Microfluidics groups and teaching laboratories want to watch a rotary microfilter at work without a microscope. They need a working bench enlargement at 1000:1: a sieve in a liquid channel that holds large beads when it stands across the stream, and lets everything pass and rinses clean after a quarter turn.

A small firm builds it to order for single customers, as a middle-priced instrument. It is a laboratory apparatus workshop. Its finest printing holds 0.25 mm, and no mould would pay.

As on a chip, no shaft or wire may enter the liquid. Users look in from above and from the side, and drop polystyrene beads in by hand. The water-based liquid may be adapted, but the beads must meet the sieve at every height. No bead may reach the pump, and caught beads must lift out without tools. A jammed bead must break nothing. Surfaces in the stream should show the fine tracks of laser writing, and the channel's sides an etched roughness, in shallow relief.

| Item | Target or limit |
|---|---|
| Volume | 20 a year |
| Beads, sieve across | hold 8 mm, pass 2.5 mm |
| Channel section (given) | 86 mm wide at the floor, 88 mm at the mouth, 100 mm deep |
| Stream | 2 l/min from the laboratory's pump, hose of 12 mm bore, at least 50 mm deep |
| Turning | 90°/s both ways, no end stop, with 10 g of caught beads |
| Rest position | within 5° of the called angle |
| Sideways push on the filter's top | 50 N, brief, instrument held |
| Lengthwise tilt without spilling | 8° |
| Size over the clipped hose ends | 150 × 360 × 170 mm high |
| Mass, dry | 1.3 kg |
| Supply | 12 V, 4 W, step and direction signals |

---

**What the stream and the hand ask**

Two litres a minute through a section about 87 mm wide and 55 mm deep is 33,300 / 4,790 = 7 mm/s, so the flow hardly loads the sieve. The hard cases are a finger's 50 N on top of the filter, friction in a printed bearing, and beads that find a way round the sieve.

**1. Make the beads weightless**

In plain water an 8 mm polystyrene bead sinks at about 100 mm/s (√(4/3 × 9.81 × 0.008 × 0.05 / 0.5)), so it would roll along the floor. A faster stream would need a far larger pump. I use water with 30 % PEG 6000, at 1.05 g/cm³ and about 30 mPa s. Trimmed to within 0.002 g/cm³, an 8 mm bead drifts 2 × 9.81 × 0.008² / (18 × 0.03) = 2.3 mm/s, a third of the stream's speed. Alcohol is out, because it softens printed resin. The price is that the user must trim the liquid.

**2. Turn the sieve by a field through the floor**

A sealed shaft is ruled out. Fixed coils would have no moving parts, but a 30 × 5 mm NdFeB disc equals about 1.3 / 1.26e-6 × 0.005 = 5,200 ampere-turns. At 4 W, one such coil would need over 10,000 mm² of copper section. So two discs, their centres 50 mm apart, turn under the floor, one north up and one south up.

The sieve carries a rod of ferritic stainless steel, 1.6 × 29 mm, under each wing. Magnets there would need sealing against the liquid. Rods have no fixed poles, so two positions half a turn apart are alike, and so are the sieve's two faces. From disc to rod is 11.3 mm.

A drive above the channel would block the view and the place where beads go in. It therefore sits in a stage underneath.

**3. Close every way round the sieve**

Each wing has 3 × 6 square pores of 6.5 mm: 1.5 mm too small for the large beads and 4 mm wider than the small ones. The wings span 80 mm and end in a full round. With the banks' 0.25 mm ridges and the bearing's play, a tip keeps 43 − 0.25 − 40 − 0.35 = 2.4 mm from the bank at its closest. The widest tip gap, at the liquid's surface, is about 4.1 mm. Under the wings it is 4 mm, or about 5.3 mm with the rotor lifted and tilted. All are below a pore's width. The wings stand 6 mm out of the liquid.

**4. A bearing that printed parts can give**

A close fit along the whole 57 mm sleeve would bind. The rotor runs on two short journals, 13.3 mm at the post's root and 7 mm at its neck, with 0.7 mm of play on the diameter. If bore and post are each 0.25 mm off, 0.2 mm remains. The rotor hangs on the post's shoulder, and a glued cap leaves it 0.8 mm of end play.

The post is as stout as the sleeve allows. A 50 N push at the cap's middle gives 50 × 43.4 / 114 = 19 MPa where the post becomes 10.5 mm thick. At the blends of neck and root the peak is an estimated 25 MPa, against about 45 MPa for the resin.

**5. Torque from sieve to stepper**

- Drag at 90°/s, as a solid plate: 1,050 × 2 × 1.57² × 0.051 × 0.04⁴ / 4 = 0.17 mN m.
- With friction and speeding up, about 1.6 mN m (estimate). The coupling gives about 6.5 mN m at 30° of lag (estimate).
- The 10 g of beads add 0.010 × 0.025² = 6e-6 kg m², little beside the liquid that moves along.
- A NEMA 14 stepper of 40 mN m at 0.4 A, microstepped at 0.25 A, holds 40 × 0.25 / (0.4 × √2) = 18 mN m. It is asked for about 10 (estimate).

The discs sit on a 7 mm mild steel holder. It is their yoke, and keeps their flux from the stepper's square case, on which they would cog. It sits directly on the shaft, and the stepper's own bearings carry it. If a bead jams the sieve, the coupling slips.

**6. A channel that holds its liquid and its beads**

Glued sheet would put joints at every wetted corner. The channel is one clear resin print with a 3 mm floor and banks of about 2.3 to 3.7 mm, stiffened by four buttresses a side. Banks 2 mm thicker would add about 100 g. End walls 74 mm high hold 55 mm of liquid up to atan(19 / 106) = 10°.

- **Inlet.** Its jet strikes the blank middle of a diffuser, whose 138 holes of 2 mm spread the flow. They also stop 2.5 mm beads from going back.
- **Outlet.** A strainer in the hose would hide the catch and need the hose opened. Instead a basket stands in a well 18 mm deep, its lip 0.5 mm below the floor. Its sides lean out with the banks, its slots are 1.5 mm wide, and it lifts out by a handle.
- **Ports.** Bought M16 hose tails, each with an O-ring squeezed by (2.5 − 1.9) / 2.5 = 24 %.

Rings and tracks 0.06 to 0.12 mm deep on the filter, and ridges 0.5 mm deep along the banks, are to give the relief asked for.

**7. Electrics that stay dry**

A board beside the stage would take the width to about 185 mm. It hangs inside instead, partly under the magnets' sweep, where its Hall switch sees a small home magnet on the holder. It carries the stepper driver, fuse, polarity diode and 5 V regulator. A four-core lead that never moves joins it to the stepper. The controller's socket is in the right wall, away from both hoses, under a gabled hood. The inserts under the channel sit in blind holes, and the recess for the well drains to the front.

**Making 20 a year**

- **Sieve rotor, stator, cap, basket, diffuser, channel:** resin printing. Rotor, stator, cap and diffuser are turned so that their working faces need no supports; the basket stands on its tray, and the channel grows from its outlet end.
- **Stage housing:** PA12 powder printing, open side up so that powder brushes out.
- **Bottom and motor plates:** laser-cut 5052 aluminium, flat, 2.28 mm.
- **Magnet holder:** milled from S235 flat bar, with a reamed bore, zinc plated.
- **Flux rods:** sawn from 430 wire and tumbled.
- **Driver board:** FR4, etched and populated.
- **Bought:** stepper, magnets, hose tails, nuts, seals, hoses, clips, connectors, M3 screws, inserts and rubber feet.

**Assembly and service**

1. Melt 16 inserts into the housing.
2. Glue the magnets to the holder in a jig. Screw the stepper to its plate and fix the holder with a thread-locked set screw on the shaft's flat.
3. Fit drive and board, plug in the lead, then close the bottom and add the feet.
4. Glue the rods into the rotor, lower it over the post and glue on the cap, keeping glue out of the bore.
5. Fit the ports and bond the filter over the key in the channel's floor.
6. Set the channel on two unevenly placed pegs, so that it goes on one way only, and drive four screws.
7. Drop in basket and diffuser, clip on the hoses, fill to the line and home the holder.

Basket and diffuser lift out for cleaning. The filter is rinsed in place, and replaced together with the channel.

**Check against the brief**

Two changes asked for below, the filter's deeper tracks and a fixed screen before the outlet, are still missing from the model that follows. They must be in it before it is released for printing.

| Target | Verdict |
|---|---|
| Volume, 20 a year | met: no piece needs a mould |
| Hold 8 mm, pass 2.5 mm | met: pores 6.5 mm, gaps at most about 5.3 mm |
| Everything passes after a quarter turn | to be tested with beads: the wing's edge is rounded to a radius of 2 mm, so 4 − 2 × 2 = 0 mm of flat is left, and a bead that meets the turned wing dead on can only balance there. Corners of 0.9 mm would leave 4 − 2 × 0.9 = 2.2 mm for it to rest on |
| No bead to the pump | missed while the basket is out, as nothing else guards the outlet: a fixed screen must be added before the port. With the basket in, to be tested with 2.5 mm beads: slots 1.5 mm, and at most 50 − 49 + 0.5 = 1.5 mm open at the end wall. Upright sides would leave gaps beside the basket of up to about 2.1 mm, and 2.6 mm if basket and channel are each printed 0.25 mm off. A bead could lodge there, come free when the basket is lifted and reach the pump. So the sides lean out with the banks, by 52 / 95.5 = 0.5 mm at the liquid's surface, which leaves 1.6 mm, and 2.6 − 0.5 = 2.1 mm at worst |
| Beads at every height | to be tested; it depends on the trim. At 2.3 mm/s a bead still drifts 2.3 × 91 / 7 = 30 mm between diffuser and sieve, so the trim must be closer, or the beads dropped in nearer the sieve |
| View from above and the side | met from above, where the channel is open; from the side to be judged on a printed bank, as its ridges bend the view. If they blur the beads, they must be made flatter |
| No shaft or wire in the liquid; catch lifts out without tools | met: the field works through the floor, and the basket has a handle |
| Jammed bead breaks nothing | met: the coupling slips at about 6.5 mN m, 0.16 N at a wing's tip |
| Tracks and roughness | banks met; filter missed, as its tracks are finer than 0.25 mm, and its wings have none. They must be at least 0.25 mm deep and cover the wings too, with the depth settled on a printed sample; the sleeve, whose wall is 1 mm at the lower journal, may have to grow |
| Channel section | met: 86 / 88 / 100 mm, less 0.25 mm ridges |
| Stream | met in depth, 55 mm; evenness at 2 l/min to be tested |
| 90°/s with 10 g | to be tested; estimated torque margin about four. Both ways without an end stop: met, as no stop or lead limits the turning parts |
| Within 5° | to be tested; 1.1 mN m of friction / 0.3 mN m per degree = about 4° |
| 50 N push | to be tested: the post should take it if brief, but the glue bonds and the channel's floor are unproven |
| 8° tilt | met, 10° |
| Size | met, 131 × 323 × 151 mm |
| Mass | met, about 1.1 kg |
| 12 V, 4 W | met: windings at most 2 × 0.25² × 25 = 3.1 W, board about 0.3 W; step and direction come in at the controller's socket |
| Middle price | not costed; parts, printing and labour must be priced before release |

**Weak spots I accept or leave open**

- More than about 40 N must not stay on the cap, since the resin creeps.
- A sieve held until the field is nearly square to it, beyond about 87°, may not come back by itself. A bead that jams it through a quarter turn does just that, so this is open: the controller must be made to turn the field back by 45° and try again when the user calls for it, as it cannot sense the jam.
- The switch knows the holder's angle, not the sieve's; the user watches the sieve.

design.py (build123d, millimetres) builds the pieces and their assembly, and ends with product, the parts list, where each made piece names the folder of its shop programs. Its other words: bodies: what moves as one, the first standing still; joins: how the copies of a body hold; joints: a tree, each at 0 in the pose drawn; couples: gears, screws, belts and cables; cables: drawn only; order: each copy with the way it comes from, and how far; show: about six seconds of the product at work; carries: the load of its use; yearly: how many are made in a year; spec: the ratings, loads, sizes and flows of such a product; drives: what moves each axis; tools: tool points with their payload. Part 1 of 2:

FILE: design.py
"""Magnetically turned rotary microfilter in its channel, on a magnet stage.

Across the channel the sieve holds beads that are larger than its pores; turned
a quarter turn it lets all pass. Nothing enters the channel to turn it: it
follows two magnets that a stepper turns under the floor. The laboratory's pump
draws about 2 litres a minute from the front port and returns them to the rear
one. The liquid is as dense as the beads, so that it carries them at every
height. Beads are dropped in between the diffuser and the sieve; what passes,
or is rinsed off, gathers in a basket that lifts out.
"""

from build123d import *


ON_BASE = (Align.CENTER, Align.CENTER, Align.MIN)
HANGING = (Align.CENTER, Align.CENTER, Align.MAX)

# Sieve rotor
SPAN = 80
WING_H = 57
WING_T = 4
WING_EDGE_R = 0.7
WING_ROOT_R = 0.9
PORE = 6.5
PORE_CORNER_R = 0.6
PORE_EDGE = 0.2
PORE_COLUMNS, PORE_ROWS = 3, 6
PORE_PITCH_X, PORE_PITCH_Z = 9.9, 8.8
FIRST_COLUMN_X = 13.5
BOTTOM_RAIL = 3
SLEEVE_D = 16
SLEEVE_BORE = 11.5
SLEEVE_RINGS = 30
RIPPLE = 0.03  # half the depth of the writing tracks on sleeve, foot and cap
SLEEVE_GAP = 2  # over the foot
JOURNAL_BORE, JOURNAL_H, FLARE_H = 14, 6, 10  # the bore widens to the lower journal
LAND_Z, LAND_H = 50, 4  # the rotor hangs by this land on the post's shoulder
LAND_CHAMFER = 0.7  # clears the blend at the neck's root
RUNNING_PLAY = 0.7  # on the diameter, at both journals
LEAD_IN = 0.4

ROD_D, ROD_L = 1.6, 29
ROD_X = 23.5
ROD_PLAY = 0.3

# Stator
FOOT_D, FOOT_T = 38, 2
FOOT_EDGE_R = 1
FOOT_RINGS, FOOT_RINGS_FROM_D = 6, 21
JOURNAL_D = JOURNAL_BORE - RUNNING_PLAY  # as stout as the sleeve allows, against a finger's push
POST_D, POST_ROOT_R = 10.5, 2
NECK_D, NECK_ROOT_R = 7, 1  # upper journal, blended into the thrust shoulder
NECK_FLATS, FLATS_ROOT_R = 5.5, 0.7  # clock the cap
KEY_L, KEY_W, KEY_H = 7, 3.5, 1.2  # locates the foot on the channel floor
GLUE_PLAY = 0.5

# Cap: a piece of its own, since the rotor can't be printed in place round the post
CAP_L, CAP_W, CAP_T = 13.5, 8.5, 3.2
CAP_CORNER_R, CAP_EDGE_R = 0.9, 0.7
CAP_TRACKS = 5  # writing tracks along its top
PIP_D, PIP_H = 2.2, 0.3  # in the middle of its top
HUB_D, HUB_RISE = 10.2, 2.9  # it bulges past the cap's long sides
HUB_DROP = WING_H - LAND_Z - LAND_H
POST_IN_CAP = 1.5
END_PLAY = 0.8

# Channel, open at the top
FLOOR_W, MOUTH_W = 86, 88
CHANNEL_DEPTH = 100
COVE_R = 3
BANK_EDGE_R = 1.5
BANK_RIDGES, BANK_RIPPLE = 18, 0.25  # the banks' roughness as even lengthwise ridges
BANKS_W, RIM_W, RIM_T = 93, 100, 3
BUTTRESSES, BUTTRESS_PITCH, BUTTRESS_T = 4, 44, 2  # a side
CHIP_L, FLOOR_T = 220, 3
LIQUID_DEPTH = 55  # below the wings' tops, so that no bead goes over them
END_WALL_T, END_WALL_H = 4, 74  # keep the liquid in at a tilt of 10 degrees
WELL_L, WELL_DEPTH = 50, 18  # before the outlet: the basket's tray, two beads deep, lies under the floor's level
OUTLET_H, INLET_H = -4, 27  # over the floor: the outlet is in the well, the inlet is at half the depth
PORT_PAD_D, PORT_PAD_T, PORT_HOLE_D = 30, 3, 16.6  # for an M16 x 1.5 bulkhead fitting
SEAL_RECESS_D, SEAL_RECESS_DEPTH = 22.4, 1.9  # squeezes the O-ring by a quarter
GUIDE_T, GUIDE_OUT, GUIDE_H = 2, 3, 60  # the ribs that the diffuser stands between
SLIDE_PLAY = 0.5  # a side, at basket and diffuser
MARK_L, MARK_W, MARK_T = 26, 2, 0.8  # filling line and flow arrow on each bank
ARROW_HEAD_R, ARROW_H = 5, 30
FLANGE_W, FLANGE_L = 118, 190
FLANGE_X, CHIP_SCREW_Y, CHIP_HOLE_D = 54.5, 87, 4  # line of screws and pegs
PEG_D, PEG_H, PEG_PLAY = 4, 2.5, 0.6
FRONT_PEG_Y, REAR_PEG_Y = -35, 45  # unlike, so that the channel goes on one way only

# Bead basket, as wide as the channel; its slots hold back the smallest beads, 2.5 across, from the pump
BASKET_WALL = 1.6
BASKET_H = 66  # over the channel's floor
CHEEK_SETBACK, CHEEK_BEVEL = 10, 1  # a bead that runs along a bank is over the tray before it meets a cheek
SCREEN_GAP = 14  # between the screen and the end wall, for the port's nut
SLOT_W, SLOT_L, SLOT_PITCH, SLOT_BAR = 1.5, 23, 3.5, 2
SLOT_COLUMNS, SLOT_ROWS = 21, 3
HANDLE_W, HANDLE_L, HANDLE_T, HANDLE_RISE, HANDLE_CORNER_R = 30, 24, 2.4, 12, 6

# Diffuser: the inlet's jet strikes its blank middle, and its holes spread the flow over the whole channel
DIFFUSER_T, DIFFUSER_H, DIFFUSER_GAP = 2, 68, 11
DIFFUSER_HOLE_D, DIFFUSER_PITCH, DIFFUSER_COLUMNS, DIFFUSER_ROWS = 2, 5, 15, 10
TARGET_D = 20
TAB_W, TAB_H = 24, 16

# Port stubs: M16 x 1.5 bulkhead hose tails for hose of 12 bore, with their seals, nuts, hoses and clips
M16, M16_PITCH, STUB_THREAD_L, STUB_BORE = 16, 1.5, 13, 9
STUB_COLLAR_D, STUB_COLLAR_T, STUB_HEX, STUB_HEX_L = 26, 2, 19, 6
TAIL_D, TAIL_L, TAIL_TIP_D = 12.5, 25, 11
BARBS, BARB_D, BARB_PITCH, BARB_LAND = 3, 13.5, 7, 0.5
SEAL_CORD = 2.5
NUT_HEX, NUT_T = 22, 5
HOSE_BORE, HOSE_WALL, HOSE_L = 12, 2, 40
CLIP_W, CLIP_T, CLIP_SQUEEZE, CLIP_FROM_END = 9, 0.6, 0.2, 11
WORM_D, WORM_L, WORM_HEX, WORM_HEAD_L = 8.5, 13, 7, 5

# Screws, all M3
M3, M3_PITCH, M3_CLEAR, M3_CORE = 3, 0.5, 3.4, 2.5
M3_LOOSE = 3.8  # over the inserts, whose places scatter with the print
SCREW_L, CHIP_SCREW_L, SET_SCREW_L = 6, 8, 8
BUTTON_D, BUTTON_H, BUTTON_RIM_H, BUTTON_CROWN_D = 5.7, 1.65, 0.25, 2.4
BUTTON_FLANGE_D, BUTTON_FLANGE_T = 6.9, 0.7
BUTTON_KEY, BUTTON_KEY_DEPTH = 2, 1.1
SET_SCREW_KEY, SET_SCREW_KEY_DEPTH = 1.5, 2
SCREW_TIP = 0.35
INSERT_D, INSERT_L, INSERT_HOLE_DEPTH = 4, 5.7, 7
RUBBER_FOOT_D, RUBBER_FOOT_SOLE_D, RUBBER_FOOT_H = 10, 8.4, 3
RUBBER_FOOT_X, RUBBER_FOOT_Y = 52, 76

# Stepper, NEMA 14 face
MOTOR_W, MOTOR_L, MOTOR_CORNER = 35.2, 20, 3.5
MOTOR_PILOT_D, MOTOR_PILOT_H = 22, 2
MOTOR_PITCH, MOTOR_TAP_DEPTH = 26, 4.5
SHAFT_D, SHAFT_L, SHAFT_FLAT, SHAFT_FLAT_L = 5, 12.5, 2, 8
SHAFT_PLAY, SHAFT_CHAMFER = 0.02, 0.6
LEAD_BOX_W, LEAD_BOX_OUT, LEAD_BOX_H = 12, 3, 5

# Magnet holder and field magnets (NdFeB N42, magnetised through their thickness)
# The holder is the magnets' steel yoke: it leads their flux from one to the other, and keeps it from the stepper's case
MAGNET_D, MAGNET_T, MAGNET_EDGE = 30, 5, 0.2
MAGNET_X = 25
MAGNET_POCKET_D, POCKET_DEPTH = 30.3, 1
HOME_MAGNET_D, HOME_MAGNET_T, HOME_MAGNET_X, HOME_POCKET_D = 6, 3, 36, 6.2  # north down, under the magnet that stands south up
HOLDER_W, HOLDER_T = 34, 7
HOLDER_BORE_DEPTH, HOLDER_VENT_D = 6, 3
HOLDER_CHAMFER = 0.3
SET_SCREW_Z, SET_SCREW_SUNK = 3.5, 7

# Stage housing and its plates
STAGE_W, STAGE_L = 124, 190
WALL, DECK_T = 2, 2
HOUSING_CORNER_R = 3
BOSS_D = 8
RIB_T, RIB_H, RIB_Y = 2, 5, 49
WELL_PLAY = 1  # round the channel's well, in its recess in the deck
PLATE_T, PLATE_PLAY, PLATE_CORNER_R = 2.28, 0.6, 2
MOTOR_POST_Y = 14
MOTOR_PLATE_W = 38
PILOT_HOLE_D = 22.3
VENTS, VENT_PITCH, VENT_L, VENT_W = 7, 7, 30, 3
HOOD_W, HOOD_OUT, HOOD_T, HOOD_FALL, HOOD_GAP = 40, 7, 2, 5, 5  # a gable over the socket sheds drips to both sides
MOTOR_GAP, MAGNET_GAP = 1, 2  # under the stepper, and over the magnets

# Driver board and its JST XH sockets (2.5 pitch)
BOARD_W, BOARD_L, BOARD_T, BOARD_CORNER_R = 54, 66, 1.6, 2
BOARD_X, BOARD_Y = 26, 50  # it lies across the stage, with its socket in the right wall, away from both hoses
BOARD_HOLE_D = 3.5
BOARD_HOLES = [(-20, 27.5), (20, 27.5), (20, -12.5), (3, -27.5)]  # their posts stand outside the magnets' sweep
XH_PITCH, XH_END, XH_DEPTH, XH_H, XH_WALL = 2.5, 2.45, 5.75, 7, 0.8
XH_PIN_TO_BACK, XH_PIN_TO_MOUTH, XH_LYING_H = 2.35, 9.2, 6.1
XH_PLUG_H, XH_FLOOR, XH_PLAY = 7.5, 2, 0.1
XH_KEY_W = 1
MOTOR_PINS, HOST_PINS = 4, 6
MOTOR_SOCKET_Y = -12
HOST_MOUTH_Y = STAGE_W / 2 - BOARD_X  # flush with the wall, so that the plug can be gripped
HOST_SOCKET_Y = HOST_MOUTH_Y - XH_PIN_TO_MOUTH
BOARD_SLIDE = WALL + PLATE_PLAY
WINDOW_W, WINDOW_H, WINDOW_R = 19, 8, 1
WIRE_D, WIRE_BEND_R = 1.2, 4.5

# Heights above the bench
HOUSING_Z = RUBBER_FOOT_H
BOTTOM_PLATE_TOP_Z = HOUSING_Z + PLATE_T
MOTOR_FACE_Z = BOTTOM_PLATE_TOP_Z + MOTOR_GAP + MOTOR_L
POSTS_Z = MOTOR_FACE_Z + PLATE_T
HOLDER_Z = MOTOR_FACE_Z + SHAFT_L - HOLDER_BORE_DEPTH
MAGNET_Z = HOLDER_Z + HOLDER_T - POCKET_DEPTH
DECK_Z = MAGNET_Z + MAGNET_T + MAGNET_GAP
CHIP_Z = DECK_Z + DECK_T
FLOOR_Z = CHIP_Z + FLOOR_T
ROTOR_Z = FLOOR_Z + FOOT_T + SLEEVE_GAP
CAP_Z = ROTOR_Z + WING_H + END_PLAY
BOARD_FACE_Z = POSTS_Z - BOARD_T


def corners(x, y):
    """The four places at plus and minus x and y."""
    return [(i * x, j * y) for i in (-1, 1) for j in (-1, 1)]


CHIP_SCREWS = PLATE_POSTS = corners(FLANGE_X, CHIP_SCREW_Y)
PEGS = [(-FLANGE_X, FRONT_PEG_Y), (FLANGE_X, REAR_PEG_Y)]
END_Y = CHIP_L / 2 - END_WALL_T
PORT_FACE_Y = CHIP_L / 2 + PORT_PAD_T
PORTS = [(-1, OUTLET_H), (1, INLET_H)]  # the end, and the height over the floor
HOSE_FROM = STUB_COLLAR_T + STUB_HEX_L + LEAD_IN
HOSE_END_Y = PORT_FACE_Y + HOSE_FROM + HOSE_L
CLEAR_W = FLOOR_W - 2 * (BANK_RIPPLE + SLIDE_PLAY)  # of basket and diffuser
BANK_LEAN = (MOUTH_W - FLOOR_W) / 2 / (CHANNEL_DEPTH - BANK_EDGE_R - COVE_R)  # outward, for each millimetre of height
DIFFUSER_Y = END_Y - DIFFUSER_GAP - DIFFUSER_T / 2
MOTOR_POSTS = corners(FLANGE_X, MOTOR_POST_Y)
MOTOR_SCREWS = corners(MOTOR_PITCH / 2, MOTOR_PITCH / 2)
BOARD_POSTS = [(BOARD_X + y, BOARD_Y + x) for x, y in BOARD_HOLES]
VENT_SLOTS = [(x + (k - (VENTS - 1) / 2) * VENT_PITCH, y) for x, y in ((0, 0), (BOARD_X, BOARD_Y)) for k in range(VENTS)]
RUBBER_FEET = corners(RUBBER_FOOT_X, RUBBER_FOOT_Y)
MAGNETS = [(-MAGNET_X, 0), (MAGNET_X, 0)]
BOTTOM_PLATE_W, BOTTOM_PLATE_L = (size - 2 * (WALL + PLATE_PLAY) for size in (STAGE_W, STAGE_L))
MOTOR_PLATE_L = BOTTOM_PLATE_W


def ripples(start, end, ridges, height):
    """A row of tangent arcs from start to end, which begins and ends with a ridge on its left."""
    start, end, arcs = Vector(start), Vector(end), 2 * ridges - 1
    step = (end - start) / arcs
    for k in range(arcs):
        SagittaArc(start + step * k, start + step * (k + 1), -height if k % 2 else height)


def make_sieve_rotor():
    core_r = SLEEVE_D / 2 - 2 * RIPPLE
    journal_r, bore_r, land_r = JOURNAL_BORE / 2, SLEEVE_BORE / 2, (NECK_D + RUNNING_PLAY) / 2
    field_x = FIRST_COLUMN_X + (PORE_COLUMNS - 1) * PORE_PITCH_X / 2
    field_z = BOTTOM_RAIL + PORE / 2 + (PORE_ROWS - 1) * PORE_PITCH_Z / 2
    with BuildPart() as rotor:
        # Sleeve and both wings, with soft edges; the wings end in a full round, so that no bead rests on them
        with BuildSketch() as plan:
            Circle(core_r)
            SlotOverall(SPAN, WING_T)
            fillet([v for v in plan.vertices() if abs(v.X) < core_r and abs(v.Y) > WING_T / 4], WING_ROOT_R)
        extrude(amount=WING_H)
        ends = rotor.faces().filter_by(Plane.XY)
        fillet(ends.edges(), WING_EDGE_R)

        # Pores, with their edges broken
        with BuildSketch(Plane.XZ):
            with Locations((-field_x, field_z), (field_x, field_z)):
                with GridLocations(PORE_PITCH_X, PORE_PITCH_Z, PORE_COLUMNS, PORE_ROWS):
                    RectangleRounded(PORE, PORE, PORE_CORNER_R)
        extrude(amount=WING_T, both=True, mode=Mode.SUBTRACT)
        mouths = [wire for face in rotor.faces().filter_by(Plane.XZ) for wire in face.inner_wires()]
        chamfer([edge for wire in mouths for edge in wire.edges()], PORE_EDGE)

        # Fine rings on the sleeve
        with BuildSketch(Plane.XZ):
            with BuildLine():
                low, high = (SLEEVE_D / 2, 2 * WING_EDGE_R), (SLEEVE_D / 2, WING_H - 2 * WING_EDGE_R)
                ripples(high, low, SLEEVE_RINGS, RIPPLE)
                root_r = core_r - RIPPLE
                Polyline(low, (root_r, WING_EDGE_R), (0, WING_EDGE_R), (0, WING_H - WING_EDGE_R), (root_r, WING_H - WING_EDGE_R), high)
            make_face()
        revolve(axis=Axis.Z)

        # Bore, with the land near its top
        with BuildSketch(Plane.XZ):
            Polygon((0, 0), (journal_r, 0), (journal_r, JOURNAL_H), (bore_r, JOURNAL_H + FLARE_H), (bore_r, LAND_Z),
                    (land_r + LAND_CHAMFER, LAND_Z), (land_r, LAND_Z + LAND_CHAMFER), (land_r, LAND_Z + LAND_H),
                    (bore_r, LAND_Z + LAND_H), (bore_r, WING_H), (0, WING_H), align=None)
        revolve(axis=Axis.Z, mode=Mode.SUBTRACT)

        # Grooves for the flux rods
        with Locations((-ROD_X, 0), (ROD_X, 0)):
            Box(ROD_L + 2 * ROD_PLAY, ROD_D + ROD_PLAY, ROD_D + ROD_PLAY, align=ON_BASE, mode=Mode.SUBTRACT)
    return rotor.part


def make_flux_rod():
    with BuildPart() as rod:
        with BuildSketch(Plane.YZ):
            Circle(ROD_D / 2)
        extrude(amount=ROD_L / 2, both=True)
    return rod.part


def make_stator():
    foot_r, journal_r, neck_r = FOOT_D / 2, JOURNAL_D / 2, NECK_D / 2
    sleeve = FOOT_T + SLEEVE_GAP
    journal, shoulder, top = sleeve + JOURNAL_H, sleeve + LAND_Z, sleeve + WING_H + END_PLAY + POST_IN_CAP
    with BuildPart() as stator:
        # Foot with its concentric tracks; the post tapers from its lower journal, and its neck leads the sleeve on
        with BuildSketch(Plane.XZ):
            with BuildLine():
                tracks_from, tracks_to = (FOOT_RINGS_FROM_D / 2, FOOT_T), (foot_r - FOOT_EDGE_R, FOOT_T)
                root_from, root_to = (journal_r, FOOT_T + POST_ROOT_R), (journal_r + POST_ROOT_R, FOOT_T)
                blend_from, blend_to = (neck_r, shoulder + NECK_ROOT_R), (neck_r + NECK_ROOT_R, shoulder)
                Polyline((foot_r, FOOT_T - FOOT_EDGE_R), (foot_r, 0), (0, 0), (0, top), (neck_r - LEAD_IN, top), (neck_r, top - LEAD_IN), blend_from)
                RadiusArc(blend_from, blend_to, -NECK_ROOT_R)
                Polyline(blend_to, (POST_D / 2, shoulder), (POST_D / 2, journal + FLARE_H), (journal_r, journal), root_from)
                RadiusArc(root_from, root_to, -POST_ROOT_R)
                Line(root_to, tracks_from)
                ripples(tracks_from, tracks_to, FOOT_RINGS, RIPPLE)
                RadiusArc(tracks_to, (foot_r, FOOT_T - FOOT_EDGE_R), FOOT_EDGE_R)
            make_face()
        revolve(axis=Axis.Z)

        # Flats for the cap, which run out in a radius
        with BuildSketch(Plane.YZ):
            with Locations((0, top)):
                with GridLocations(NECK_FLATS + NECK_D, 0, 2, 1):
                    RectangleRounded(NECK_D, 2 * (POST_IN_CAP + HUB_DROP + END_PLAY), FLATS_ROOT_R)
        extrude(amount=neck_r, both=True, mode=Mode.SUBTRACT)

        # Socket for the key on the floor
        with BuildSketch():
            SlotOverall(KEY_L + GLUE_PLAY, KEY_W + GLUE_PLAY)
        extrude(amount=KEY_H + GLUE_PLAY, mode=Mode.SUBTRACT)
    return stator.part


def make_cap():
    with BuildPart() as cap:
        with BuildSketch():
            RectangleRounded(CAP_L, CAP_W, CAP_CORNER_R)
        extrude(amount=CAP_T)
        fillet(cap.faces().filter_by(Plane.XY).edges(), CAP_EDGE_R)

        # Writing tracks along the top, and the pip in its middle
        with BuildSketch(Plane.YZ):
            with BuildLine():
                front, rear = (CAP_CORNER_R - CAP_W / 2, CAP_T), (CAP_W / 2 - CAP_CORNER_R, CAP_T)
                ripples(rear, front, CAP_TRACKS, 2 * RIPPLE)
                Polyline(front, (-CAP_W / 2, 2 * CAP_T), (CAP_W / 2, 2 * CAP_T), rear)
            make_face()
        extrude(amount=CAP_L / 2, both=True, mode=Mode.SUBTRACT)
        with BuildSketch(Plane.XZ):
            with BuildLine():
                crown, skirt = (0, CAP_T + PIP_H), (PIP_D / 2, CAP_T - PIP_H / 2)
                TangentArc(crown, skirt, tangent=(1, 0))
                Polyline(skirt, (0, CAP_T - PIP_H / 2), crown)
            make_face()
        revolve(axis=Axis.Z)

        # Hub, clear of the sleeve's mouth
        with BuildSketch(Plane.XZ) as hub:
            with Locations((0, -HUB_DROP)):
                Rectangle(HUB_D / 2, HUB_DROP + HUB_RISE, align=Align.MIN)
            chamfer(hub.vertices().group_by(Axis.X)[-1].sort_by(Axis.Y)[0], LEAD_IN)
            fillet(hub.vertices().group_by(Axis.X)[-1].sort_by(Axis.Y)[-1], CAP_EDGE_R)
        revolve(axis=Axis.Z)

        # Socket: its floor seats on the post's end and sets the rotor's end play
        with BuildSketch(Plane.XY.offset(-HUB_DROP)):
            Circle((NECK_D + GLUE_PLAY) / 2)
            Rectangle(HUB_D, NECK_FLATS + GLUE_PLAY, mode=Mode.INTERSECT)
        extrude(amount=HUB_DROP + POST_IN_CAP, mode=Mode.SUBTRACT)
        chamfer(cap.faces().sort_by(Axis.Z)[0].inner_wires()[0].edges(), LEAD_IN)
    return cap.part


def make_channel():
    top, bank_x, rim_x = FLOOR_T + CHANNEL_DEPTH, BANKS_W / 2, RIM_W / 2
    within_banks = (MOUTH_W + BANKS_W) / 4
    front = Plane.XZ.offset(CHIP_L / 2)
    with BuildPart() as channel:
        # Floor and banks, with a rim along their tops
        with BuildSketch(Plane.XZ):
            with BuildLine():
                cove_from, cove_to = (FLOOR_W / 2 - COVE_R, FLOOR_T), (FLOOR_W / 2, FLOOR_T + COVE_R)
                rim_from, rim_to = (MOUTH_W / 2, top - BANK_EDGE_R), (MOUTH_W / 2 + BANK_EDGE_R, top)
                back_from, back_to = (rim_x - BANK_EDGE_R, top), (rim_x, top - BANK_EDGE_R)
                Polyline(back_to, (rim_x, top - RIM_T), (bank_x, top - RIM_T - (rim_x - bank_x)), (bank_x, 0), (0, 0), (0, FLOOR_T), cove_from)
                RadiusArc(cove_from, cove_to, -COVE_R)
                ripples(cove_to, rim_from, BANK_RIDGES, BANK_RIPPLE)
                RadiusArc(rim_from, rim_to, BANK_EDGE_R)
                Line(rim_to, back_from)
                RadiusArc(back_from, back_to, BANK_EDGE_R)
            make_face()
            mirror(about=Plane.YZ)
        extrude(amount=CHIP_L / 2, both=True)

        # Round the corners that a hand meets
        with BuildSketch(Plane.YZ) as side:
            Rectangle(CHIP_L, top, align=(Align.CENTER, Align.MIN))
            fillet(side.vertices().group_by(Axis.Y)[-1], 2 * HOUSING_CORNER_R)
        extrude(amount=FLANGE_W / 2, both=True, mode=Mode.INTERSECT)

        # Flanges, and buttresses from them to the rims
        with BuildSketch():
            RectangleRounded(FLANGE_W, FLANGE_L, HOUSING_CORNER_R)
        extrude(amount=FLOOR_T)
        with BuildSketch([Plane.XZ.offset((k - (BUTTRESSES - 1) / 2) * BUTTRESS_PITCH) for k in range(BUTTRESSES)]):
            Polygon((within_banks, FLOOR_T), (FLANGE_W / 2, FLOOR_T), (rim_x, top - RIM_T), (within_banks, top - RIM_T), align=None)
            mirror(about=Plane.YZ)
        extrude(amount=BUTTRESS_T / 2, both=True)

        # End walls
        with BuildSketch(Plane.YZ) as walls:
            with GridLocations(CHIP_L - END_WALL_T, 0, 2, 1):
                Rectangle(END_WALL_T, FLOOR_T + END_WALL_H, align=(Align.CENTER, Align.MIN))
            fillet(walls.vertices().group_by(Axis.Y)[-1], BANK_EDGE_R)
        extrude(amount=within_banks, both=True)

        # Well for the basket
        with BuildSketch(front) as outside:
            Rectangle(BANKS_W, WELL_DEPTH, align=(Align.CENTER, Align.MAX))
            fillet(outside.vertices().group_by(Axis.Y)[0], COVE_R + FLOOR_T)
        extrude(amount=-END_WALL_T - WELL_L - FLOOR_T)
        with BuildSketch(front.offset(-END_WALL_T)) as inside:
            with Locations((0, FLOOR_T + COVE_R)):
                Rectangle(FLOOR_W, WELL_DEPTH + COVE_R, align=(Align.CENTER, Align.MAX))
            fillet(inside.vertices().group_by(Axis.Y)[0], COVE_R)
        extrude(amount=-WELL_L, mode=Mode.SUBTRACT)

        # Ports: pad, hole, and the O-ring's recess
        for way, height in PORTS:
            face = Plane((0, way * PORT_FACE_Y, FLOOR_T + height), x_dir=(-way, 0, 0), z_dir=(0, way, 0))
            with Locations(face):
                Cylinder(PORT_PAD_D / 2, PORT_PAD_T, align=HANGING)
                CounterBoreHole(PORT_HOLE_D / 2, SEAL_RECESS_D / 2, SEAL_RECESS_DEPTH, PORT_PAD_T + END_WALL_T)

        # Guides for the diffuser, chamfered to lead it in
        with BuildSketch([Plane.YZ.offset(x) for x in (-within_banks, FLOOR_W / 2 - GUIDE_OUT)]) as guides:
            with Locations((DIFFUSER_Y, 0)):
                with GridLocations(DIFFUSER_T + 2 * SLIDE_PLAY + GUIDE_T, 0, 2, 1):
                    Rectangle(GUIDE_T, FLOOR_T + GUIDE_H, align=(Align.CENTER, Align.MIN))
            chamfer(guides.vertices().group_by(Axis.Y)[-1], 2 * LEAD_IN)
        extrude(amount=within_banks - FLOOR_W / 2 + GUIDE_OUT)

        # Filling line, and an arrow that points with the flow
        with BuildSketch([Plane.YZ.offset(x) for x in (-bank_x, bank_x)]):
            with Locations((BUTTRESS_PITCH, FLOOR_T + LIQUID_DEPTH), (BUTTRESS_PITCH, FLOOR_T + ARROW_H)):
                Rectangle(MARK_L, MARK_W)
            with Locations((BUTTRESS_PITCH - MARK_L / 2, FLOOR_T + ARROW_H)):
                RegularPolygon(ARROW_HEAD_R, 3, rotation=180)
        extrude(amount=MARK_T, both=True)

        # Key for the stator
        with BuildSketch(Plane.XY.offset(FLOOR_T)):
            SlotOverall(KEY_L, KEY_W)
        extrude(amount=KEY_H)
        chamfer(channel.edges(Select.LAST).group_by(Axis.Z)[-1], LEAD_IN)

        # In the flanges: the screws' holes, and a hole and a slot for the stage's pegs
        with BuildSketch():
            with Locations(CHIP_SCREWS):
                Circle(CHIP_HOLE_D / 2)
            with Locations(PEGS[0]):
                Circle((PEG_D + PEG_PLAY) / 2)
            with Locations(PEGS[1]):
                SlotOverall(PEG_D + 3 * PEG_PLAY, PEG_D + PEG_PLAY, rotation=Vector(1, 0).get_angle(Vector(PEGS[1]) - Vector(PEGS[0])))
        extrude(amount=FLOOR_T, mode=Mode.SUBTRACT)
    return channel.part


def make_bead_basket():
    """A scoop that is open to the flow, about the middle of the well's floor."""
    half, top, lip = WELL_L / 2 - SLIDE_PLAY, WELL_DEPTH + BASKET_H, WELL_DEPTH - SLIDE_PLAY
    screen_y, inside_w = SCREEN_GAP - WELL_L / 2, CLEAR_W - 2 * BASKET_WALL
    with BuildPart() as basket:
        # Cheeks, which slope from the lip to the top of the screen and reach on to the end wall
        with BuildSketch(Plane.YZ) as side:
            Polygon((-half, 0), (half, 0), (half, lip), (half - CHEEK_SETBACK, lip), (screen_y + 2 * BASKET_WALL, top), (-half, top), align=None)
            chamfer(side.vertices().group_by(Axis.Y)[0], 2 * LEAD_IN)
        extrude(amount=MOUTH_W / 2, both=True)

        # Their outsides are upright in the well, and lean out with the banks above it
        with BuildSketch(Plane.XZ) as end:
            low_x, bend_z = CLEAR_W / 2, WELL_DEPTH + COVE_R
            top_x = low_x + (top - bend_z) * BANK_LEAN
            Polygon((-low_x, 0), (low_x, 0), (low_x, bend_z), (top_x, top), (-top_x, top), (-low_x, bend_z), align=None)
            fillet(end.vertices().group_by(Axis.Y)[0], COVE_R)
        extrude(amount=half, both=True, mode=Mode.INTERSECT)

        # The tray before the screen, and the open room behind it
        with BuildSketch(Plane.XZ.offset(-screen_y - BASKET_WALL)) as tray:
            with Locations((0, BASKET_WALL)):
                Rectangle(inside_w, top, align=(Align.CENTER, Align.MIN))
            fillet(tray.vertices().group_by(Axis.Y)[0], COVE_R - BASKET_WALL)
        extrude(amount=screen_y + 2 * BASKET_WALL - half, mode=Mode.SUBTRACT)
        slopes = [edge for edge in basket.edges().filter_by(GeomType.LINE) if 0.1 < abs(edge.tangent_at().Y) < 0.6]
        chamfer([edge for edge in slopes if abs(edge.center().X) < (CLEAR_W - BASKET_WALL) / 2], CHEEK_BEVEL)
        with Locations((0, screen_y, 0)):
            Box(inside_w, SCREEN_GAP, top, align=(Align.CENTER, Align.MAX, Align.MIN), mode=Mode.SUBTRACT)
            Box(CLEAR_W, SCREEN_GAP, COVE_R, align=(Align.CENTER, Align.MAX, Align.MIN), mode=Mode.SUBTRACT)

        # Slots in the screen, and in the tray to drain it
        with BuildSketch(Plane.XZ.offset(-screen_y)):
            with Locations((0, BASKET_WALL + SLOT_ROWS * (SLOT_L + SLOT_BAR) / 2)):
                with GridLocations(SLOT_PITCH, SLOT_L + SLOT_BAR, SLOT_COLUMNS, SLOT_ROWS):
                    Rectangle(SLOT_W, SLOT_L)
        extrude(amount=-BASKET_WALL, mode=Mode.SUBTRACT)
        with BuildSketch():
            with Locations((0, (screen_y + half) / 2)):
                with GridLocations(SLOT_PITCH, 0, SLOT_COLUMNS, 1):
                    Rectangle(SLOT_W, SLOT_L)
        extrude(amount=BASKET_WALL, mode=Mode.SUBTRACT)

        # A ledge that braces the screen's top, and the handle that rises from it over the end wall
        with Locations((0, screen_y, top)):
            Box(inside_w, SCREEN_GAP / 2, HANDLE_T, align=(Align.CENTER, Align.MAX, Align.MAX))
        with BuildSketch(Plane.YZ):
            knee_y, knee_z = screen_y - HANDLE_RISE, top + HANDLE_RISE
            Polygon((screen_y, top), (knee_y, knee_z), (knee_y - HANDLE_L, knee_z), (knee_y - HANDLE_L, knee_z - HANDLE_T),
                    (knee_y - HANDLE_T / 2, knee_z - HANDLE_T), (screen_y - 3 * HANDLE_T / 2, top), align=None)
        extrude(amount=HANDLE_W / 2, both=True)
        fillet(basket.edges().filter_by(Axis.Z).group_by(Axis.Y)[0], HANDLE_CORNER_R)
    return basket.part


def make_diffuser():
    """Flat, with its lower edge on the X axis."""
    with BuildPart() as diffuser:
        with BuildSketch() as outline:
            Rectangle(CLEAR_W, DIFFUSER_H, align=(Align.CENTER, Align.MIN))
            Rectangle(TAB_W, DIFFUSER_H + TAB_H, align=(Align.CENTER, Align.MIN))
            fillet(outline.vertices(), COVE_R)
        extrude(amount=DIFFUSER_T)
        chamfer(diffuser.faces().filter_by(Plane.XY).edges(), LEAD_IN)
        with BuildSketch():
            grid = GridLocations(DIFFUSER_PITCH, DIFFUSER_PITCH, DIFFUSER_COLUMNS, DIFFUSER_ROWS).local_locations
            with Locations((0, INLET_H)):
                with Locations([place for place in grid if place.position.length > TARGET_D / 2]):
                    Circle(DIFFUSER_HOLE_D / 2)
        extrude(amount=DIFFUSER_T, mode=Mode.SUBTRACT)
    return diffuser.part


def make_stage_housing():
    under_deck = Plane.XY.offset(DECK_Z - HOUSING_Z)
    with BuildPart() as housing:
        with BuildSketch():
            RectangleRounded(STAGE_W, STAGE_L, HOUSING_CORNER_R)
        extrude(amount=CHIP_Z - HOUSING_Z)
        with BuildSketch(under_deck):
            RectangleRounded(STAGE_W - 2 * WALL, STAGE_L - 2 * WALL, HOUSING_CORNER_R - WALL)
        extrude(amount=HOUSING_Z - DECK_Z, mode=Mode.SUBTRACT)

        # Recess for the channel's well, open to the front so that it drains
        recess_w, recess_h = BANKS_W + 2 * WELL_PLAY, WELL_DEPTH + WELL_PLAY
        recess_l = STAGE_L / 2 - END_Y + WELL_L + FLOOR_T + WELL_PLAY
        with Locations((0, -STAGE_L / 2, CHIP_Z - HOUSING_Z)):
            Box(recess_w + 2 * WALL, recess_l + WALL, recess_h + DECK_T, align=(Align.CENTER, Align.MIN, Align.MAX))
            Box(recess_w, recess_l, recess_h, align=(Align.CENTER, Align.MIN, Align.MAX), mode=Mode.SUBTRACT)

        # Rib across the deck, behind the magnets' sweep
        with BuildSketch(under_deck):
            with Locations((0, RIB_Y)):
                Rectangle(STAGE_W - WALL, RIB_T)
        extrude(amount=-RIB_H)

        # Posts; those along the sides are webbed to the wall
        for places, end_z in ((PLATE_POSTS, BOTTOM_PLATE_TOP_Z), (MOTOR_POSTS, POSTS_Z)):
            with BuildSketch(under_deck):
                for x, y in places:
                    web = (STAGE_W - WALL) / 2 - abs(x)
                    with Locations(Location((x, y), 0 if x > 0 else 180)):
                        Circle(BOSS_D / 2)
                        Rectangle(web, BOSS_D, align=(Align.MIN, Align.CENTER))
            extrude(amount=end_z - DECK_Z)
        with BuildSketch(under_deck):
            with Locations(BOARD_POSTS):
                Circle(BOSS_D / 2)
        extrude(amount=POSTS_Z - DECK_Z)

        # Holes for the heat-set inserts; those in the deck are blind, so that no spilt liquid gets in
        for places, end_z in ((PLATE_POSTS, BOTTOM_PLATE_TOP_Z), (MOTOR_POSTS + BOARD_POSTS, POSTS_Z)):
            with Locations([(x, y, end_z - HOUSING_Z) for x, y in places]):
                Cylinder(INSERT_D / 2, INSERT_HOLE_DEPTH, align=ON_BASE, mode=Mode.SUBTRACT)
        with Locations([(x, y, CHIP_Z - HOUSING_Z) for x, y in CHIP_SCREWS]):
            Hole(INSERT_D / 2, INSERT_HOLE_DEPTH)

        # Window for the controller's socket, and its hood
        window = Plane.YZ.shift_origin((0, BOARD_Y, BOARD_FACE_Z - XH_LYING_H / 2 - HOUSING_Z)).offset(STAGE_W / 2)
        with BuildSketch(window):
            RectangleRounded(WINDOW_W, WINDOW_H, WINDOW_R)
        extrude(amount=-WALL, mode=Mode.SUBTRACT)
        with BuildSketch(window):
            eaves = WINDOW_H / 2 + HOOD_GAP
            Polygon((0, eaves + HOOD_FALL), (HOOD_W / 2, eaves), (HOOD_W / 2, eaves + HOOD_T), (0, eaves + HOOD_FALL + HOOD_T), align=None)
            mirror(about=Plane.YZ)
        extrude(amount=HOOD_OUT)

        # Pegs that locate the channel
        with Locations([(x, y, CHIP_Z - HOUSING_Z) for x, y in PEGS]):
            Cylinder(PEG_D / 2, PEG_H, align=ON_BASE)
        chamfer(housing.edges().group_by(Axis.Z)[-1], LEAD_IN)
    return housing.part


def make_bottom_plate():
    with BuildPart() as plate:
        with BuildSketch():
            RectangleRounded(BOTTOM_PLATE_W, BOTTOM_PLATE_L, PLATE_CORNER_R)
            with Locations(PLATE_POSTS):
                Circle(M3_LOOSE / 2, mode=Mode.SUBTRACT)
            with Locations(VENT_SLOTS):
                SlotOverall(VENT_L, VENT_W, rotation=90, mode=Mode.SUBTRACT)
        extrude(amount=PLATE_T)
    return plate.part


def make_motor_plate():
    with BuildPart() as plate:
        with BuildSketch():
            RectangleRounded(MOTOR_PLATE_L, MOTOR_PLATE_W, PLATE_CORNER_R)
            Circle(PILOT_HOLE_D / 2, mode=Mode.SUBTRACT)
            with Locations(MOTOR_SCREWS):
                Circle(M3_CLEAR / 2, mode=Mode.SUBTRACT)
            with Locations(MOTOR_POSTS):
                Circle(M3_LOOSE / 2, mode=Mode.SUBTRACT)
        extrude(amount=PLATE_T)
    return plate.part


def make_magnet_holder():
    with BuildPart() as holder:
        with BuildSketch():
            SlotCenterToCenter(2 * MAGNET_X, HOLDER_W)
        extrude(amount=HOLDER_T)
        with Locations([(x, y, HOLDER_T) for x, y in MAGNETS]):
            Hole(MAGNET_POCKET_D / 2, POCKET_DEPTH)
        Cylinder(SHAFT_D / 2, HOLDER_BORE_DEPTH, align=ON_BASE, mode=Mode.SUBTRACT)
        faces = holder.faces().sort_by(Axis.Z)
        chamfer(faces[0].edges() + faces[-1].edges(), HOLDER_CHAMFER)
        Hole(HOLDER_VENT_D / 2)
        with Locations((HOME_MAGNET_X, 0)):
            Hole(HOME_POCKET_D / 2, POCKET_DEPTH)

        # Set screw, on the shaft's flat, at the bottom of a clearance hole
        with BuildSketch(Plane.XZ):
            with Locations((0, SET_SCREW_Z)):
                Circle(M3 / 2)
        extrude(amount=HOLDER_W / 2, mode=Mode.SUBTRACT)
        with BuildSketch(Plane.XZ.offset(HOLDER_W / 2)):
            with Locations((0, SET_SCREW_Z)):
                Circle(M3_CLEAR / 2)
        extrude(amount=-SET_SCREW_SUNK, mode=Mode.SUBTRACT)
    return holder.part


def make_driver_board():
    with BuildPart() as board:
        with BuildSketch():
            RectangleRounded(BOARD_W, BOARD_L, BOARD_CORNER_R)
            with Locations(BOARD_HOLES):
                Circle(BOARD_HOLE_D / 2, mode=Mode.SUBTRACT)
        extrude(amount=BOARD_T)
    return board.part


# Bought parts, by their outer sizes: no threads, knurls, contacts or windings


def make_stepper():
    with BuildPart() as case:
        with BuildSketch() as outline:
            Rectangle(MOTOR_W, MOTOR_W)
            chamfer(outline.vertices(), MOTOR_CORNER)
        extrude(amount=-MOTOR_L)
        Cylinder(MOTOR_PILOT_D / 2, MOTOR_PILOT_H, align=ON_BASE)
        chamfer(case.edges().group_by(Axis.Z)[-1], LEAD_IN)
        with Locations((0, MOTOR_W / 2, -MOTOR_L)):
            Box(LEAD_BOX_W, 2 * LEAD_BOX_OUT, LEAD_BOX_H, align=ON_BASE)
        with Locations(MOTOR_SCREWS):
            Hole(M3 / 2, MOTOR_TAP_DEPTH)
        with Locations((0, 0, MOTOR_PILOT_H)):
            Hole((SHAFT_D + SHAFT_PLAY) / 2, MOTOR_L)
    return case.part


def make_stepper_shaft():
    with BuildPart() as shaft:
        with Locations((0, 0, SHAFT_L)):
            Cylinder((SHAFT_D - SHAFT_PLAY) / 2, SHAFT_L + MOTOR_L - MOTOR_PILOT_H, align=HANGING)
        chamfer(shaft.edges().group_by(Axis.Z)[-1], SHAFT_CHAMFER)
        with Locations((0, -SHAFT_FLAT, SHAFT_L)):
            Box(SHAFT_D, SHAFT_D, SHAFT_FLAT_L, align=(Align.CENTER, Align.MAX, Align.MAX), mode=Mode.SUBTRACT)
    return shaft.part


def make_magnet(d, thickness):
    with BuildPart() as magnet:
        Cylinder(d / 2, thickness, align=ON_BASE)
        chamfer(magnet.edges().filter_by(GeomType.CIRCLE), MAGNET_EDGE)
    return magnet.part


def make_field_magnet():
    return make_magnet(MAGNET_D, MAGNET_T)


def make_home_magnet():
    return make_magnet(HOME_MAGNET_D, HOME_MAGNET_T)


def make_port_stub():
    """Its collar bears on z = 0; the last barb tapers to below the hose's bore, and leads it on."""
    tail = STUB_COLLAR_T + STUB_HEX_L
    tip, root_r, bore_r = tail + TAIL_L, TAIL_D / 2, STUB_BORE / 2
    crests = [tip - k * BARB_PITCH for k in range(BARBS, 0, -1)]
    barbs = [point for z in crests for point in ((root_r, z), (BARB_D / 2, z), (BARB_D / 2, z + BARB_LAND))]
    with BuildPart() as stub:
        with BuildSketch(Plane.XZ):
            Polygon((0, -STUB_THREAD_L), (M16 / 2 - LEAD_IN, -STUB_THREAD_L), (M16 / 2, LEAD_IN - STUB_THREAD_L), (M16 / 2, 0), (STUB_COLLAR_D / 2, 0),
                    (STUB_COLLAR_D / 2, STUB_COLLAR_T), (root_r, STUB_COLLAR_T), *barbs, (TAIL_TIP_D / 2, tip), (0, tip), align=None)
        revolve(axis=Axis.Z)
        with BuildSketch(Plane.XY.offset(STUB_COLLAR_T)):
            RegularPolygon(STUB_HEX / 2, 6, major_radius=False)
        extrude(amount=STUB_HEX_L)
        Hole(bore_r)
    return stub.part


def make_port_seal():
    with BuildPart() as seal:
        Torus((M16 + SEAL_CORD) / 2, SEAL_CORD / 2)
    return seal.part


def make_port_nut():
    with BuildPart() as nut:
        with BuildSketch():
            RegularPolygon(NUT_HEX / 2, 6, major_radius=False)
            Circle(M16 / 2, mode=Mode.SUBTRACT)
        extrude(amount=NUT_T)
    return nut.part


def make_hose():
    """Only its end, at its free size: the barbs stretch it. It runs on to the laboratory's pump"""
    with BuildPart() as hose:
        with BuildSketch():
            Circle(HOSE_BORE / 2 + HOSE_WALL)
            Circle(HOSE_BORE / 2, mode=Mode.SUBTRACT)
        extrude(amount=HOSE_L)
    return hose.part


def make_hose_clip():
    band_r = HOSE_BORE / 2 + HOSE_WALL - CLIP_SQUEEZE
    with BuildPart() as clip:
        with BuildSketch():
            Circle(band_r + CLIP_T)
            with Locations((0, band_r)):
                Rectangle(WORM_L, WORM_D / 2, align=(Align.CENTER, Align.MIN))
            Circle(band_r, mode=Mode.SUBTRACT)
        extrude(amount=CLIP_W / 2, both=True)

        # The worm's housing and its head
        worm = Plane((0, band_r + CLIP_T + WORM_D / 2, 0), x_dir=(0, 1, 0), z_dir=(1, 0, 0))
        with Locations(worm):
            Cylinder(WORM_D / 2, WORM_L)
        with BuildSketch(worm.offset(WORM_L / 2)):
            RegularPolygon(WORM_HEX / 2, 6, major_radius=False)
        extrude(amount=WORM_HEAD_L)
    return clip.part


def xh_length(pins):
    return (pins - 1) * XH_PITCH + 2 * XH_END


def make_socket(pins, depth):
    """JST XH header, mouth up, with the slots that key the plug."""
    with BuildPart() as socket:
        Box(xh_length(pins), depth, XH_H, align=ON_BASE)
        with BuildSketch(Plane.XY.offset(XH_FLOOR)):
            Rectangle(xh_length(pins) - 2 * XH_WALL, XH_DEPTH - 2 * XH_WALL)
            with Locations((0, XH_DEPTH / 2)):
                with GridLocations((pins - 1) * XH_PITCH, 0, 2, 1):
                    Rectangle(XH_KEY_W + 2 * XH_PLAY, XH_DEPTH)
        extrude(amount=XH_H, mode=Mode.SUBTRACT)
    return socket.part


def make_motor_socket():
    return make_socket(MOTOR_PINS, XH_DEPTH)


def make_host_socket():
    return make_socket(HOST_PINS, XH_LYING_H)


def make_motor_plug():
    with BuildPart() as plug:
        with BuildSketch():
            Rectangle(xh_length(MOTOR_PINS) - 2 * (XH_WALL + XH_PLAY), XH_DEPTH - 2 * (XH_WALL + XH_PLAY))
            with GridLocations((MOTOR_PINS - 1) * XH_PITCH, 0, 2, 1):
                Rectangle(XH_KEY_W, XH_DEPTH / 2 - XH_PLAY, align=(Align.CENTER, Align.MIN))
        extrude(amount=XH_PLUG_H)
    return plug.part


def make_button_screw(length, flanged=False):
    with BuildPart() as screw:
        with BuildSketch(Plane.XZ):
            with BuildLine():
                rim, crown = (BUTTON_D / 2, BUTTON_RIM_H), (BUTTON_CROWN_D / 2, BUTTON_H)
                Polyline(crown, (0, BUTTON_H), (0, -length), (M3 / 2 - SCREW_TIP, -length), (M3 / 2, SCREW_TIP - length),
                         (M3 / 2, 0), (BUTTON_D / 2, 0), rim)
                RadiusArc(crown, rim, M3)
            make_face()
        revolve(axis=Axis.Z)
        if flanged:
            Cylinder(BUTTON_FLANGE_D / 2, BUTTON_FLANGE_T, align=ON_BASE)
        with BuildSketch(Plane.XY.offset(BUTTON_H)):
            RegularPolygon(BUTTON_KEY / 2, 6, major_radius=False)
        extrude(amount=-BUTTON_KEY_DEPTH, mode=Mode.SUBTRACT)
    return screw.part


def make_screw():
    return make_button_screw(SCREW_L)


def make_channel_screw():
    return make_button_screw(CHIP_SCREW_L, flanged=True)


def make_set_screw():
    with BuildPart() as screw:
        Cylinder(M3 / 2, SET_SCREW_L, align=HANGING)
        chamfer(screw.edges().group_by(Axis.Z)[0], SCREW_TIP)
        with BuildSketch():
            RegularPolygon(SET_SCREW_KEY / 2, 6, major_radius=False)
        extrude(amount=-SET_SCREW_KEY_DEPTH, mode=Mode.SUBTRACT)
    return screw.part


def make_insert():
    with BuildPart() as insert:
        Cylinder(INSERT_D / 2, INSERT_L, align=HANGING)
        Hole(M3 / 2)
    return insert.part


def make_rubber_foot():
    with BuildPart() as foot:
        Cone(RUBBER_FOOT_SOLE_D / 2, RUBBER_FOOT_D / 2, RUBBER_FOOT_H, align=HANGING)
    return foot.part

FLIPPED = (0, 180, 0)
ON_BOARD = Location((BOARD_X, BOARD_Y, BOARD_FACE_Z), (0, 180, 90))
ON_PORTS = [Location(Plane((0, way * PORT_FACE_Y, FLOOR_Z + height), x_dir=(-way, 0, 0), z_dir=(0, way, 0))) for way, height in PORTS]
MOTOR_PLUG_Y = MOTOR_SOCKET_Y + XH_PIN_TO_BACK - XH_DEPTH / 2

if __name__ == "__main__":
    rod, magnet = make_flux_rod(), make_field_magnet()
    stub, seal, nut, hose, clip = make_port_stub(), make_port_seal(), make_port_nut(), make_hose(), make_hose_clip()
    screw, motor_screw, channel_screw = make_screw(), make_screw(), make_channel_screw()
    insert, rubber_foot = make_insert(), make_rubber_foot()
    assembly = Compound(children=[
        Location((0, 0, ROTOR_Z)) * make_sieve_rotor(),  # Sieve rotor-1
        *[Location((x, 0, ROTOR_Z + ROD_D / 2 + ROD_PLAY)) * rod for x in (-ROD_X, ROD_X)],  # Flux rod
        Location((0, 0, FLOOR_Z)) * make_stator(),  # Stator-1
        Location((0, 0, CAP_Z)) * make_cap(),  # Cap-1
        Location((0, 0, CHIP_Z)) * make_channel(),  # Channel-1
        Location((0, WELL_L / 2 - END_Y, FLOOR_Z - WELL_DEPTH)) * make_bead_basket(),  # Bead basket-1
        Location((0, DIFFUSER_Y + DIFFUSER_T / 2, FLOOR_Z), (90, 0, 0)) * make_diffuser(),  # Diffuser-1
        *[port * stub for port in ON_PORTS],  # Port stub
        *[port * Location((0, 0, -SEAL_RECESS_DEPTH / 2)) * seal for port in ON_PORTS],  # Port seal
        *[port * Location((0, 0, -PORT_PAD_T - END_WALL_T - NUT_T)) * nut for port in ON_PORTS],  # Port nut
        *[port * Location((0, 0, HOSE_FROM)) * hose for port in ON_PORTS],  # Hose
        *[port * Location((0, 0, HOSE_FROM + CLIP_FROM_END)) * clip for port in ON_PORTS],  # Hose clip
        *[Location((x, y, FLOOR_Z)) * channel_screw for x, y in CHIP_SCREWS],  # Channel screw
        Location((0, 0, HOUSING_Z)) * make_stage_housing(),  # Stage housing-1
        *[Location((x, y, POSTS_Z), FLIPPED) * insert for x, y in MOTOR_POSTS + BOARD_POSTS],  # Insert
        *[Location((x, y, BOTTOM_PLATE_TOP_Z), FLIPPED) * insert for x, y in PLATE_POSTS],  # Insert
        *[Location((x, y, CHIP_Z)) * insert for x, y in CHIP_SCREWS],  # Insert
        Location((0, 0, MOTOR_FACE_Z)) * make_motor_plate(),  # Motor plate-1
        Location((0, 0, MOTOR_FACE_Z)) * make_stepper(),  # Stepper-1
        Location((0, 0, MOTOR_FACE_Z)) * make_stepper_shaft(),  # Stepper shaft-1
        Location((0, 0, HOLDER_Z)) * make_magnet_holder(),  # Magnet holder-1
        *[Location((x, y, MAGNET_Z)) * magnet for x, y in MAGNETS],  # Field magnet
        Location((HOME_MAGNET_X, 0, HOLDER_Z + POCKET_DEPTH - HOME_MAGNET_T)) * make_home_magnet(),  # Home magnet-1
        Location((0, -SHAFT_FLAT - SET_SCREW_L, HOLDER_Z + SET_SCREW_Z), (90, 0, 0)) * make_set_screw(),  # Set screw, thread lock-1
        ON_BOARD * Location((0, 0, -BOARD_T)) * make_driver_board(),  # Driver board-1
        ON_BOARD * Location((0, MOTOR_PLUG_Y, 0)) * make_motor_socket(),  # Motor socket-1
        ON_BOARD * Location((0, MOTOR_PLUG_Y, XH_FLOOR)) * make_motor_plug(),  # Motor plug-1
        ON_BOARD * Location((0, HOST_MOUTH_Y - XH_H, XH_LYING_H / 2), (90, 180, 0)) * make_host_socket(),  # Host socket-1
        Location((0, 0, HOUSING_Z)) * make_bottom_plate(),  # Bottom plate-1
        *[Location((x, y, POSTS_Z)) * motor_screw for x, y in MOTOR_SCREWS],  # Motor screw, thread lock
        *[Location((x, y, MOTOR_FACE_Z), FLIPPED) * motor_screw for x, y in MOTOR_POSTS],  # Motor screw, thread lock
        *[Location((x, y, BOARD_FACE_Z), FLIPPED) * screw for x, y in BOARD_POSTS],  # Screw
        *[Location((x, y, HOUSING_Z), FLIPPED) * screw for x, y in PLATE_POSTS],  # Screw
        *[Location((x, y, HOUSING_Z)) * rubber_foot for x, y in RUBBER_FEET],  # Rubber foot
    ])


def copies(name, first, last):
    return [f"{name}-{k}" for k in range(first, last + 1)]


UP, DOWN, FRONT, REAR, RIGHT = [0, 0, 1], [0, 0, -1], [0, -1, 0], [0, 1, 0], [1, 0, 0]
STEPPER = "NEMA 14 stepper motor 35 x 35 x 20, 1.8 degrees, 0.4 A, 25 ohm, 0.04 N m, flatted shaft 5 x 12.5, with lead"
FILTER_GREY = "#b4b4b4 plastic"
LEAD_Z = MOTOR_FACE_Z - MOTOR_L + LEAD_BOX_H / 2
LEAD_CORES = {colour: (k - (MOTOR_PINS - 1) / 2) * XH_PITCH for k, colour in enumerate(("black", "green", "red", "blue"))}
LEAD_TURN = WIRE_BEND_R + (MOTOR_PINS - 1) * XH_PITCH / 2  # the radius of the lead's middle, where it turns toward its plug

product = {
    "name": "Magnetically turned rotary microfilter, 1000:1",
    "yearly": 20,
    "pieces": {
        "Sieve rotor": {"folder": "sieve_rotor", "material": "resin", "finish": FILTER_GREY},
        "Stator": {"folder": "stator", "material": "resin", "finish": FILTER_GREY},
        "Cap": {"folder": "cap", "material": "resin", "finish": FILTER_GREY},
        "Flux rod": {"folder": "flux_rod", "material": "stainless steel 430", "finish": "stainless steel"},
        "Channel": {"folder": "channel", "material": "resin", "finish": "clear"},
        "Bead basket": {"folder": "bead_basket", "material": "resin", "finish": "clear"},
        "Diffuser": {"folder": "diffuser", "material": "resin", "finish": "clear"},
        "Stage housing": {"folder": "stage_housing", "material": "PA12", "finish": "#8a8a8a plastic"},
        "Bottom plate": {"folder": "bottom_plate", "material": "aluminium 5052-H32", "finish": "aluminium"},
        "Motor plate": {"folder": "motor_plate", "material": "aluminium 5052-H32", "finish": "aluminium"},
        "Magnet holder": {"folder": "magnet_holder", "material": "mild steel S235", "finish": "zinc steel",
                          "threads": [{"male": False, "d": M3, "pitch": M3_PITCH, "from": [0, SET_SCREW_SUNK - HOLDER_W / 2, SET_SCREW_Z], "to": [0, -SHAFT_FLAT, SET_SCREW_Z]}]},
        "Driver board": {"folder": "driver_board", "material": "FR4", "finish": "green"},
        "Field magnet": {"bought": f"MAGNET {MAGNET_D}x{MAGNET_T}"},
        "Home magnet": {"bought": f"MAGNET {HOME_MAGNET_D}x{HOME_MAGNET_T}"},
        "Port stub": {"bought": f"barbed bulkhead hose tail M{M16} x {M16_PITCH} for hose of {HOSE_BORE} bore, stainless steel 316", "finish": "stainless steel",
                      "material": "stainless steel 316", "grams": 44,
                      "threads": [{"male": True, "d": M16, "pitch": M16_PITCH, "from": [0, 0, 0], "to": [0, 0, -STUB_THREAD_L]}]},
        "Port nut": {"bought": f"back nut M{M16} x {M16_PITCH}, {NUT_HEX} across flats, stainless steel 316", "finish": "stainless steel",
                     "material": "stainless steel 316", "grams": 8.5,
                     "threads": [{"male": False, "d": M16, "pitch": M16_PITCH, "from": [0, 0, 0], "to": [0, 0, NUT_T]}]},
        "Port seal": {"bought": f"ORING {M16}x{SEAL_CORD}"},
        "Hose": {"bought": f"silicone hose {HOSE_BORE} x {HOSE_BORE + 2 * HOSE_WALL}", "finish": "#e4e4e0 plastic", "material": "silicone", "grams": 4},
        "Hose clip": {"bought": f"worm-drive hose clip DIN 3017 12-22 x {CLIP_W}, stainless steel", "finish": "stainless steel", "material": "stainless steel", "grams": 11},
        "Stepper": {"bought": STEPPER, "finish": "blackened steel", "material": "steel", "grams": 90,
                    "threads": [{"male": False, "d": M3, "pitch": M3_PITCH, "from": [x, y, 0], "to": [x, y, -MOTOR_TAP_DEPTH]} for x, y in MOTOR_SCREWS]},
        "Stepper shaft": {"bought": STEPPER, "finish": "steel", "material": "steel", "grams": 5},
        "Motor socket": {"bought": "JST B4B-XH-A header, 4 pins, 3 A", "finish": "white plastic", "material": "PA6", "grams": 0.4},
        "Host socket": {"bought": "JST S6B-XH-A socket, 6 pins, 12 V DC power inlet and signals, 3 A", "finish": "white plastic", "material": "PA6", "grams": 0.7},
        "Motor plug": {"bought": "JST XHP-4 plug, keyed, 3 A", "finish": "white plastic", "material": "PA6", "grams": 0.4},
        "Screw": {"bought": f"ISO7380 M3x{SCREW_L}"},
        # The screws that the stepper shakes are set with medium-strength thread lock
        "Motor screw, thread lock": {"bought": f"ISO7380 M3x{SCREW_L}"},
        "Set screw, thread lock": {"bought": f"ISO4026 M3x{SET_SCREW_L}"},
        "Channel screw": {"bought": f"flanged button head socket screw ISO 7380-2 M3 x {CHIP_SCREW_L}, A2 stainless", "finish": "stainless steel",
                          "material": "stainless steel", "grams": 0.7,
                          "threads": [{"male": True, "d": M3, "pitch": M3_PITCH, "from": [0, 0, 0], "to": [0, 0, -CHIP_SCREW_L]}]},
        "Insert": {"bought": f"INSERT M3x{INSERT_L}"},
        "Rubber foot": {"bought": f"FOOT {RUBBER_FOOT_D}x{RUBBER_FOOT_H}"},
    },
    "bodies": {
        "frame": ["Stage housing-1"],
        "holder": ["Stepper shaft-1", "Magnet holder-1", "Field magnet-1", "Field magnet-2", "Home magnet-1", "Set screw, thread lock-1"],
        "sieve": ["Sieve rotor-1", "Flux rod-1", "Flux rod-2"],
    },
    "joins": [
        ["Stator-1", "Channel-1", "glue"],
        ["Cap-1", "Stator-1", "glue"],
        *[[rod, "Sieve rotor-1", "glue"] for rod in copies("Flux rod", 1, 2)],
        ["Bead basket-1", "Channel-1", "rests"],
        ["Diffuser-1", "Channel-1", "rests"],
        *[[f"Hose-{k}", f"Port stub-{k}", "press"] for k in (1, 2)],
        *[[f"Hose clip-{k}", f"Hose-{k}", "clamp"] for k in (1, 2)],
        *[[magnet, "Magnet holder-1", "glue"] for magnet in [*copies("Field magnet", 1, 2), "Home magnet-1"]],
        *[[insert, "Stage housing-1", "press"] for insert in copies("Insert", 1, 16)],  # knurled and melted in
        *[[foot, "Bottom plate-1", "glue"] for foot in copies("Rubber foot", 1, 4)],  # self-adhesive
        ["Motor socket-1", "Driver board-1", "solder"],
        ["Host socket-1", "Driver board-1", "solder"],
        ["Motor plug-1", "Motor socket-1", "press"],  # plugged in, and held by its contacts and catch
    ],
    "joints": [
        {"name": "swivel", "type": "hinge", "on": "frame", "moves": "sieve", "at": [0, 0, ROTOR_Z], "axis": UP},
        {"name": "field", "type": "hinge", "on": "frame", "moves": "holder", "at": [0, 0, MOTOR_FACE_Z], "axis": UP},
    ],
    # A magnetic coupling through deck and floor, with no teeth: one magnet stands north up and one south up,
    # and the rods line up with the field between them. By calculation it gives 0.3 mN m a degree of lag, 6.5 mN m
    # at 30 degrees and 1.6 at 60; friction, liquid and speeding up ask 1.6 mN m in line and 0.2 at 60 degrees, so a
    # sieve that a bead has held is drawn back from any lag to 87 degrees. In truth the field leads and the sieve
    # follows, up to 6 degrees behind
    "couples": [{"follows": "field", "drive": "swivel", "ratio": 1, "between": ["Field magnet-1", "Flux rod-1"]}],
    "drives": [{"joint": "swivel", "by": ["Stepper-1", "Stepper shaft-1"], "rated": 0.003, "peak": 0.006, "speed": 90, "brake": False}],
    "tools": [{"on": "Sieve rotor-1", "at": [SPAN / 2, 0, ROTOR_Z + WING_H / 2], "payload_kg": 0.01}],
    "carries": [{"on": ["Channel-1"], "newtons": 11}],  # the liquid
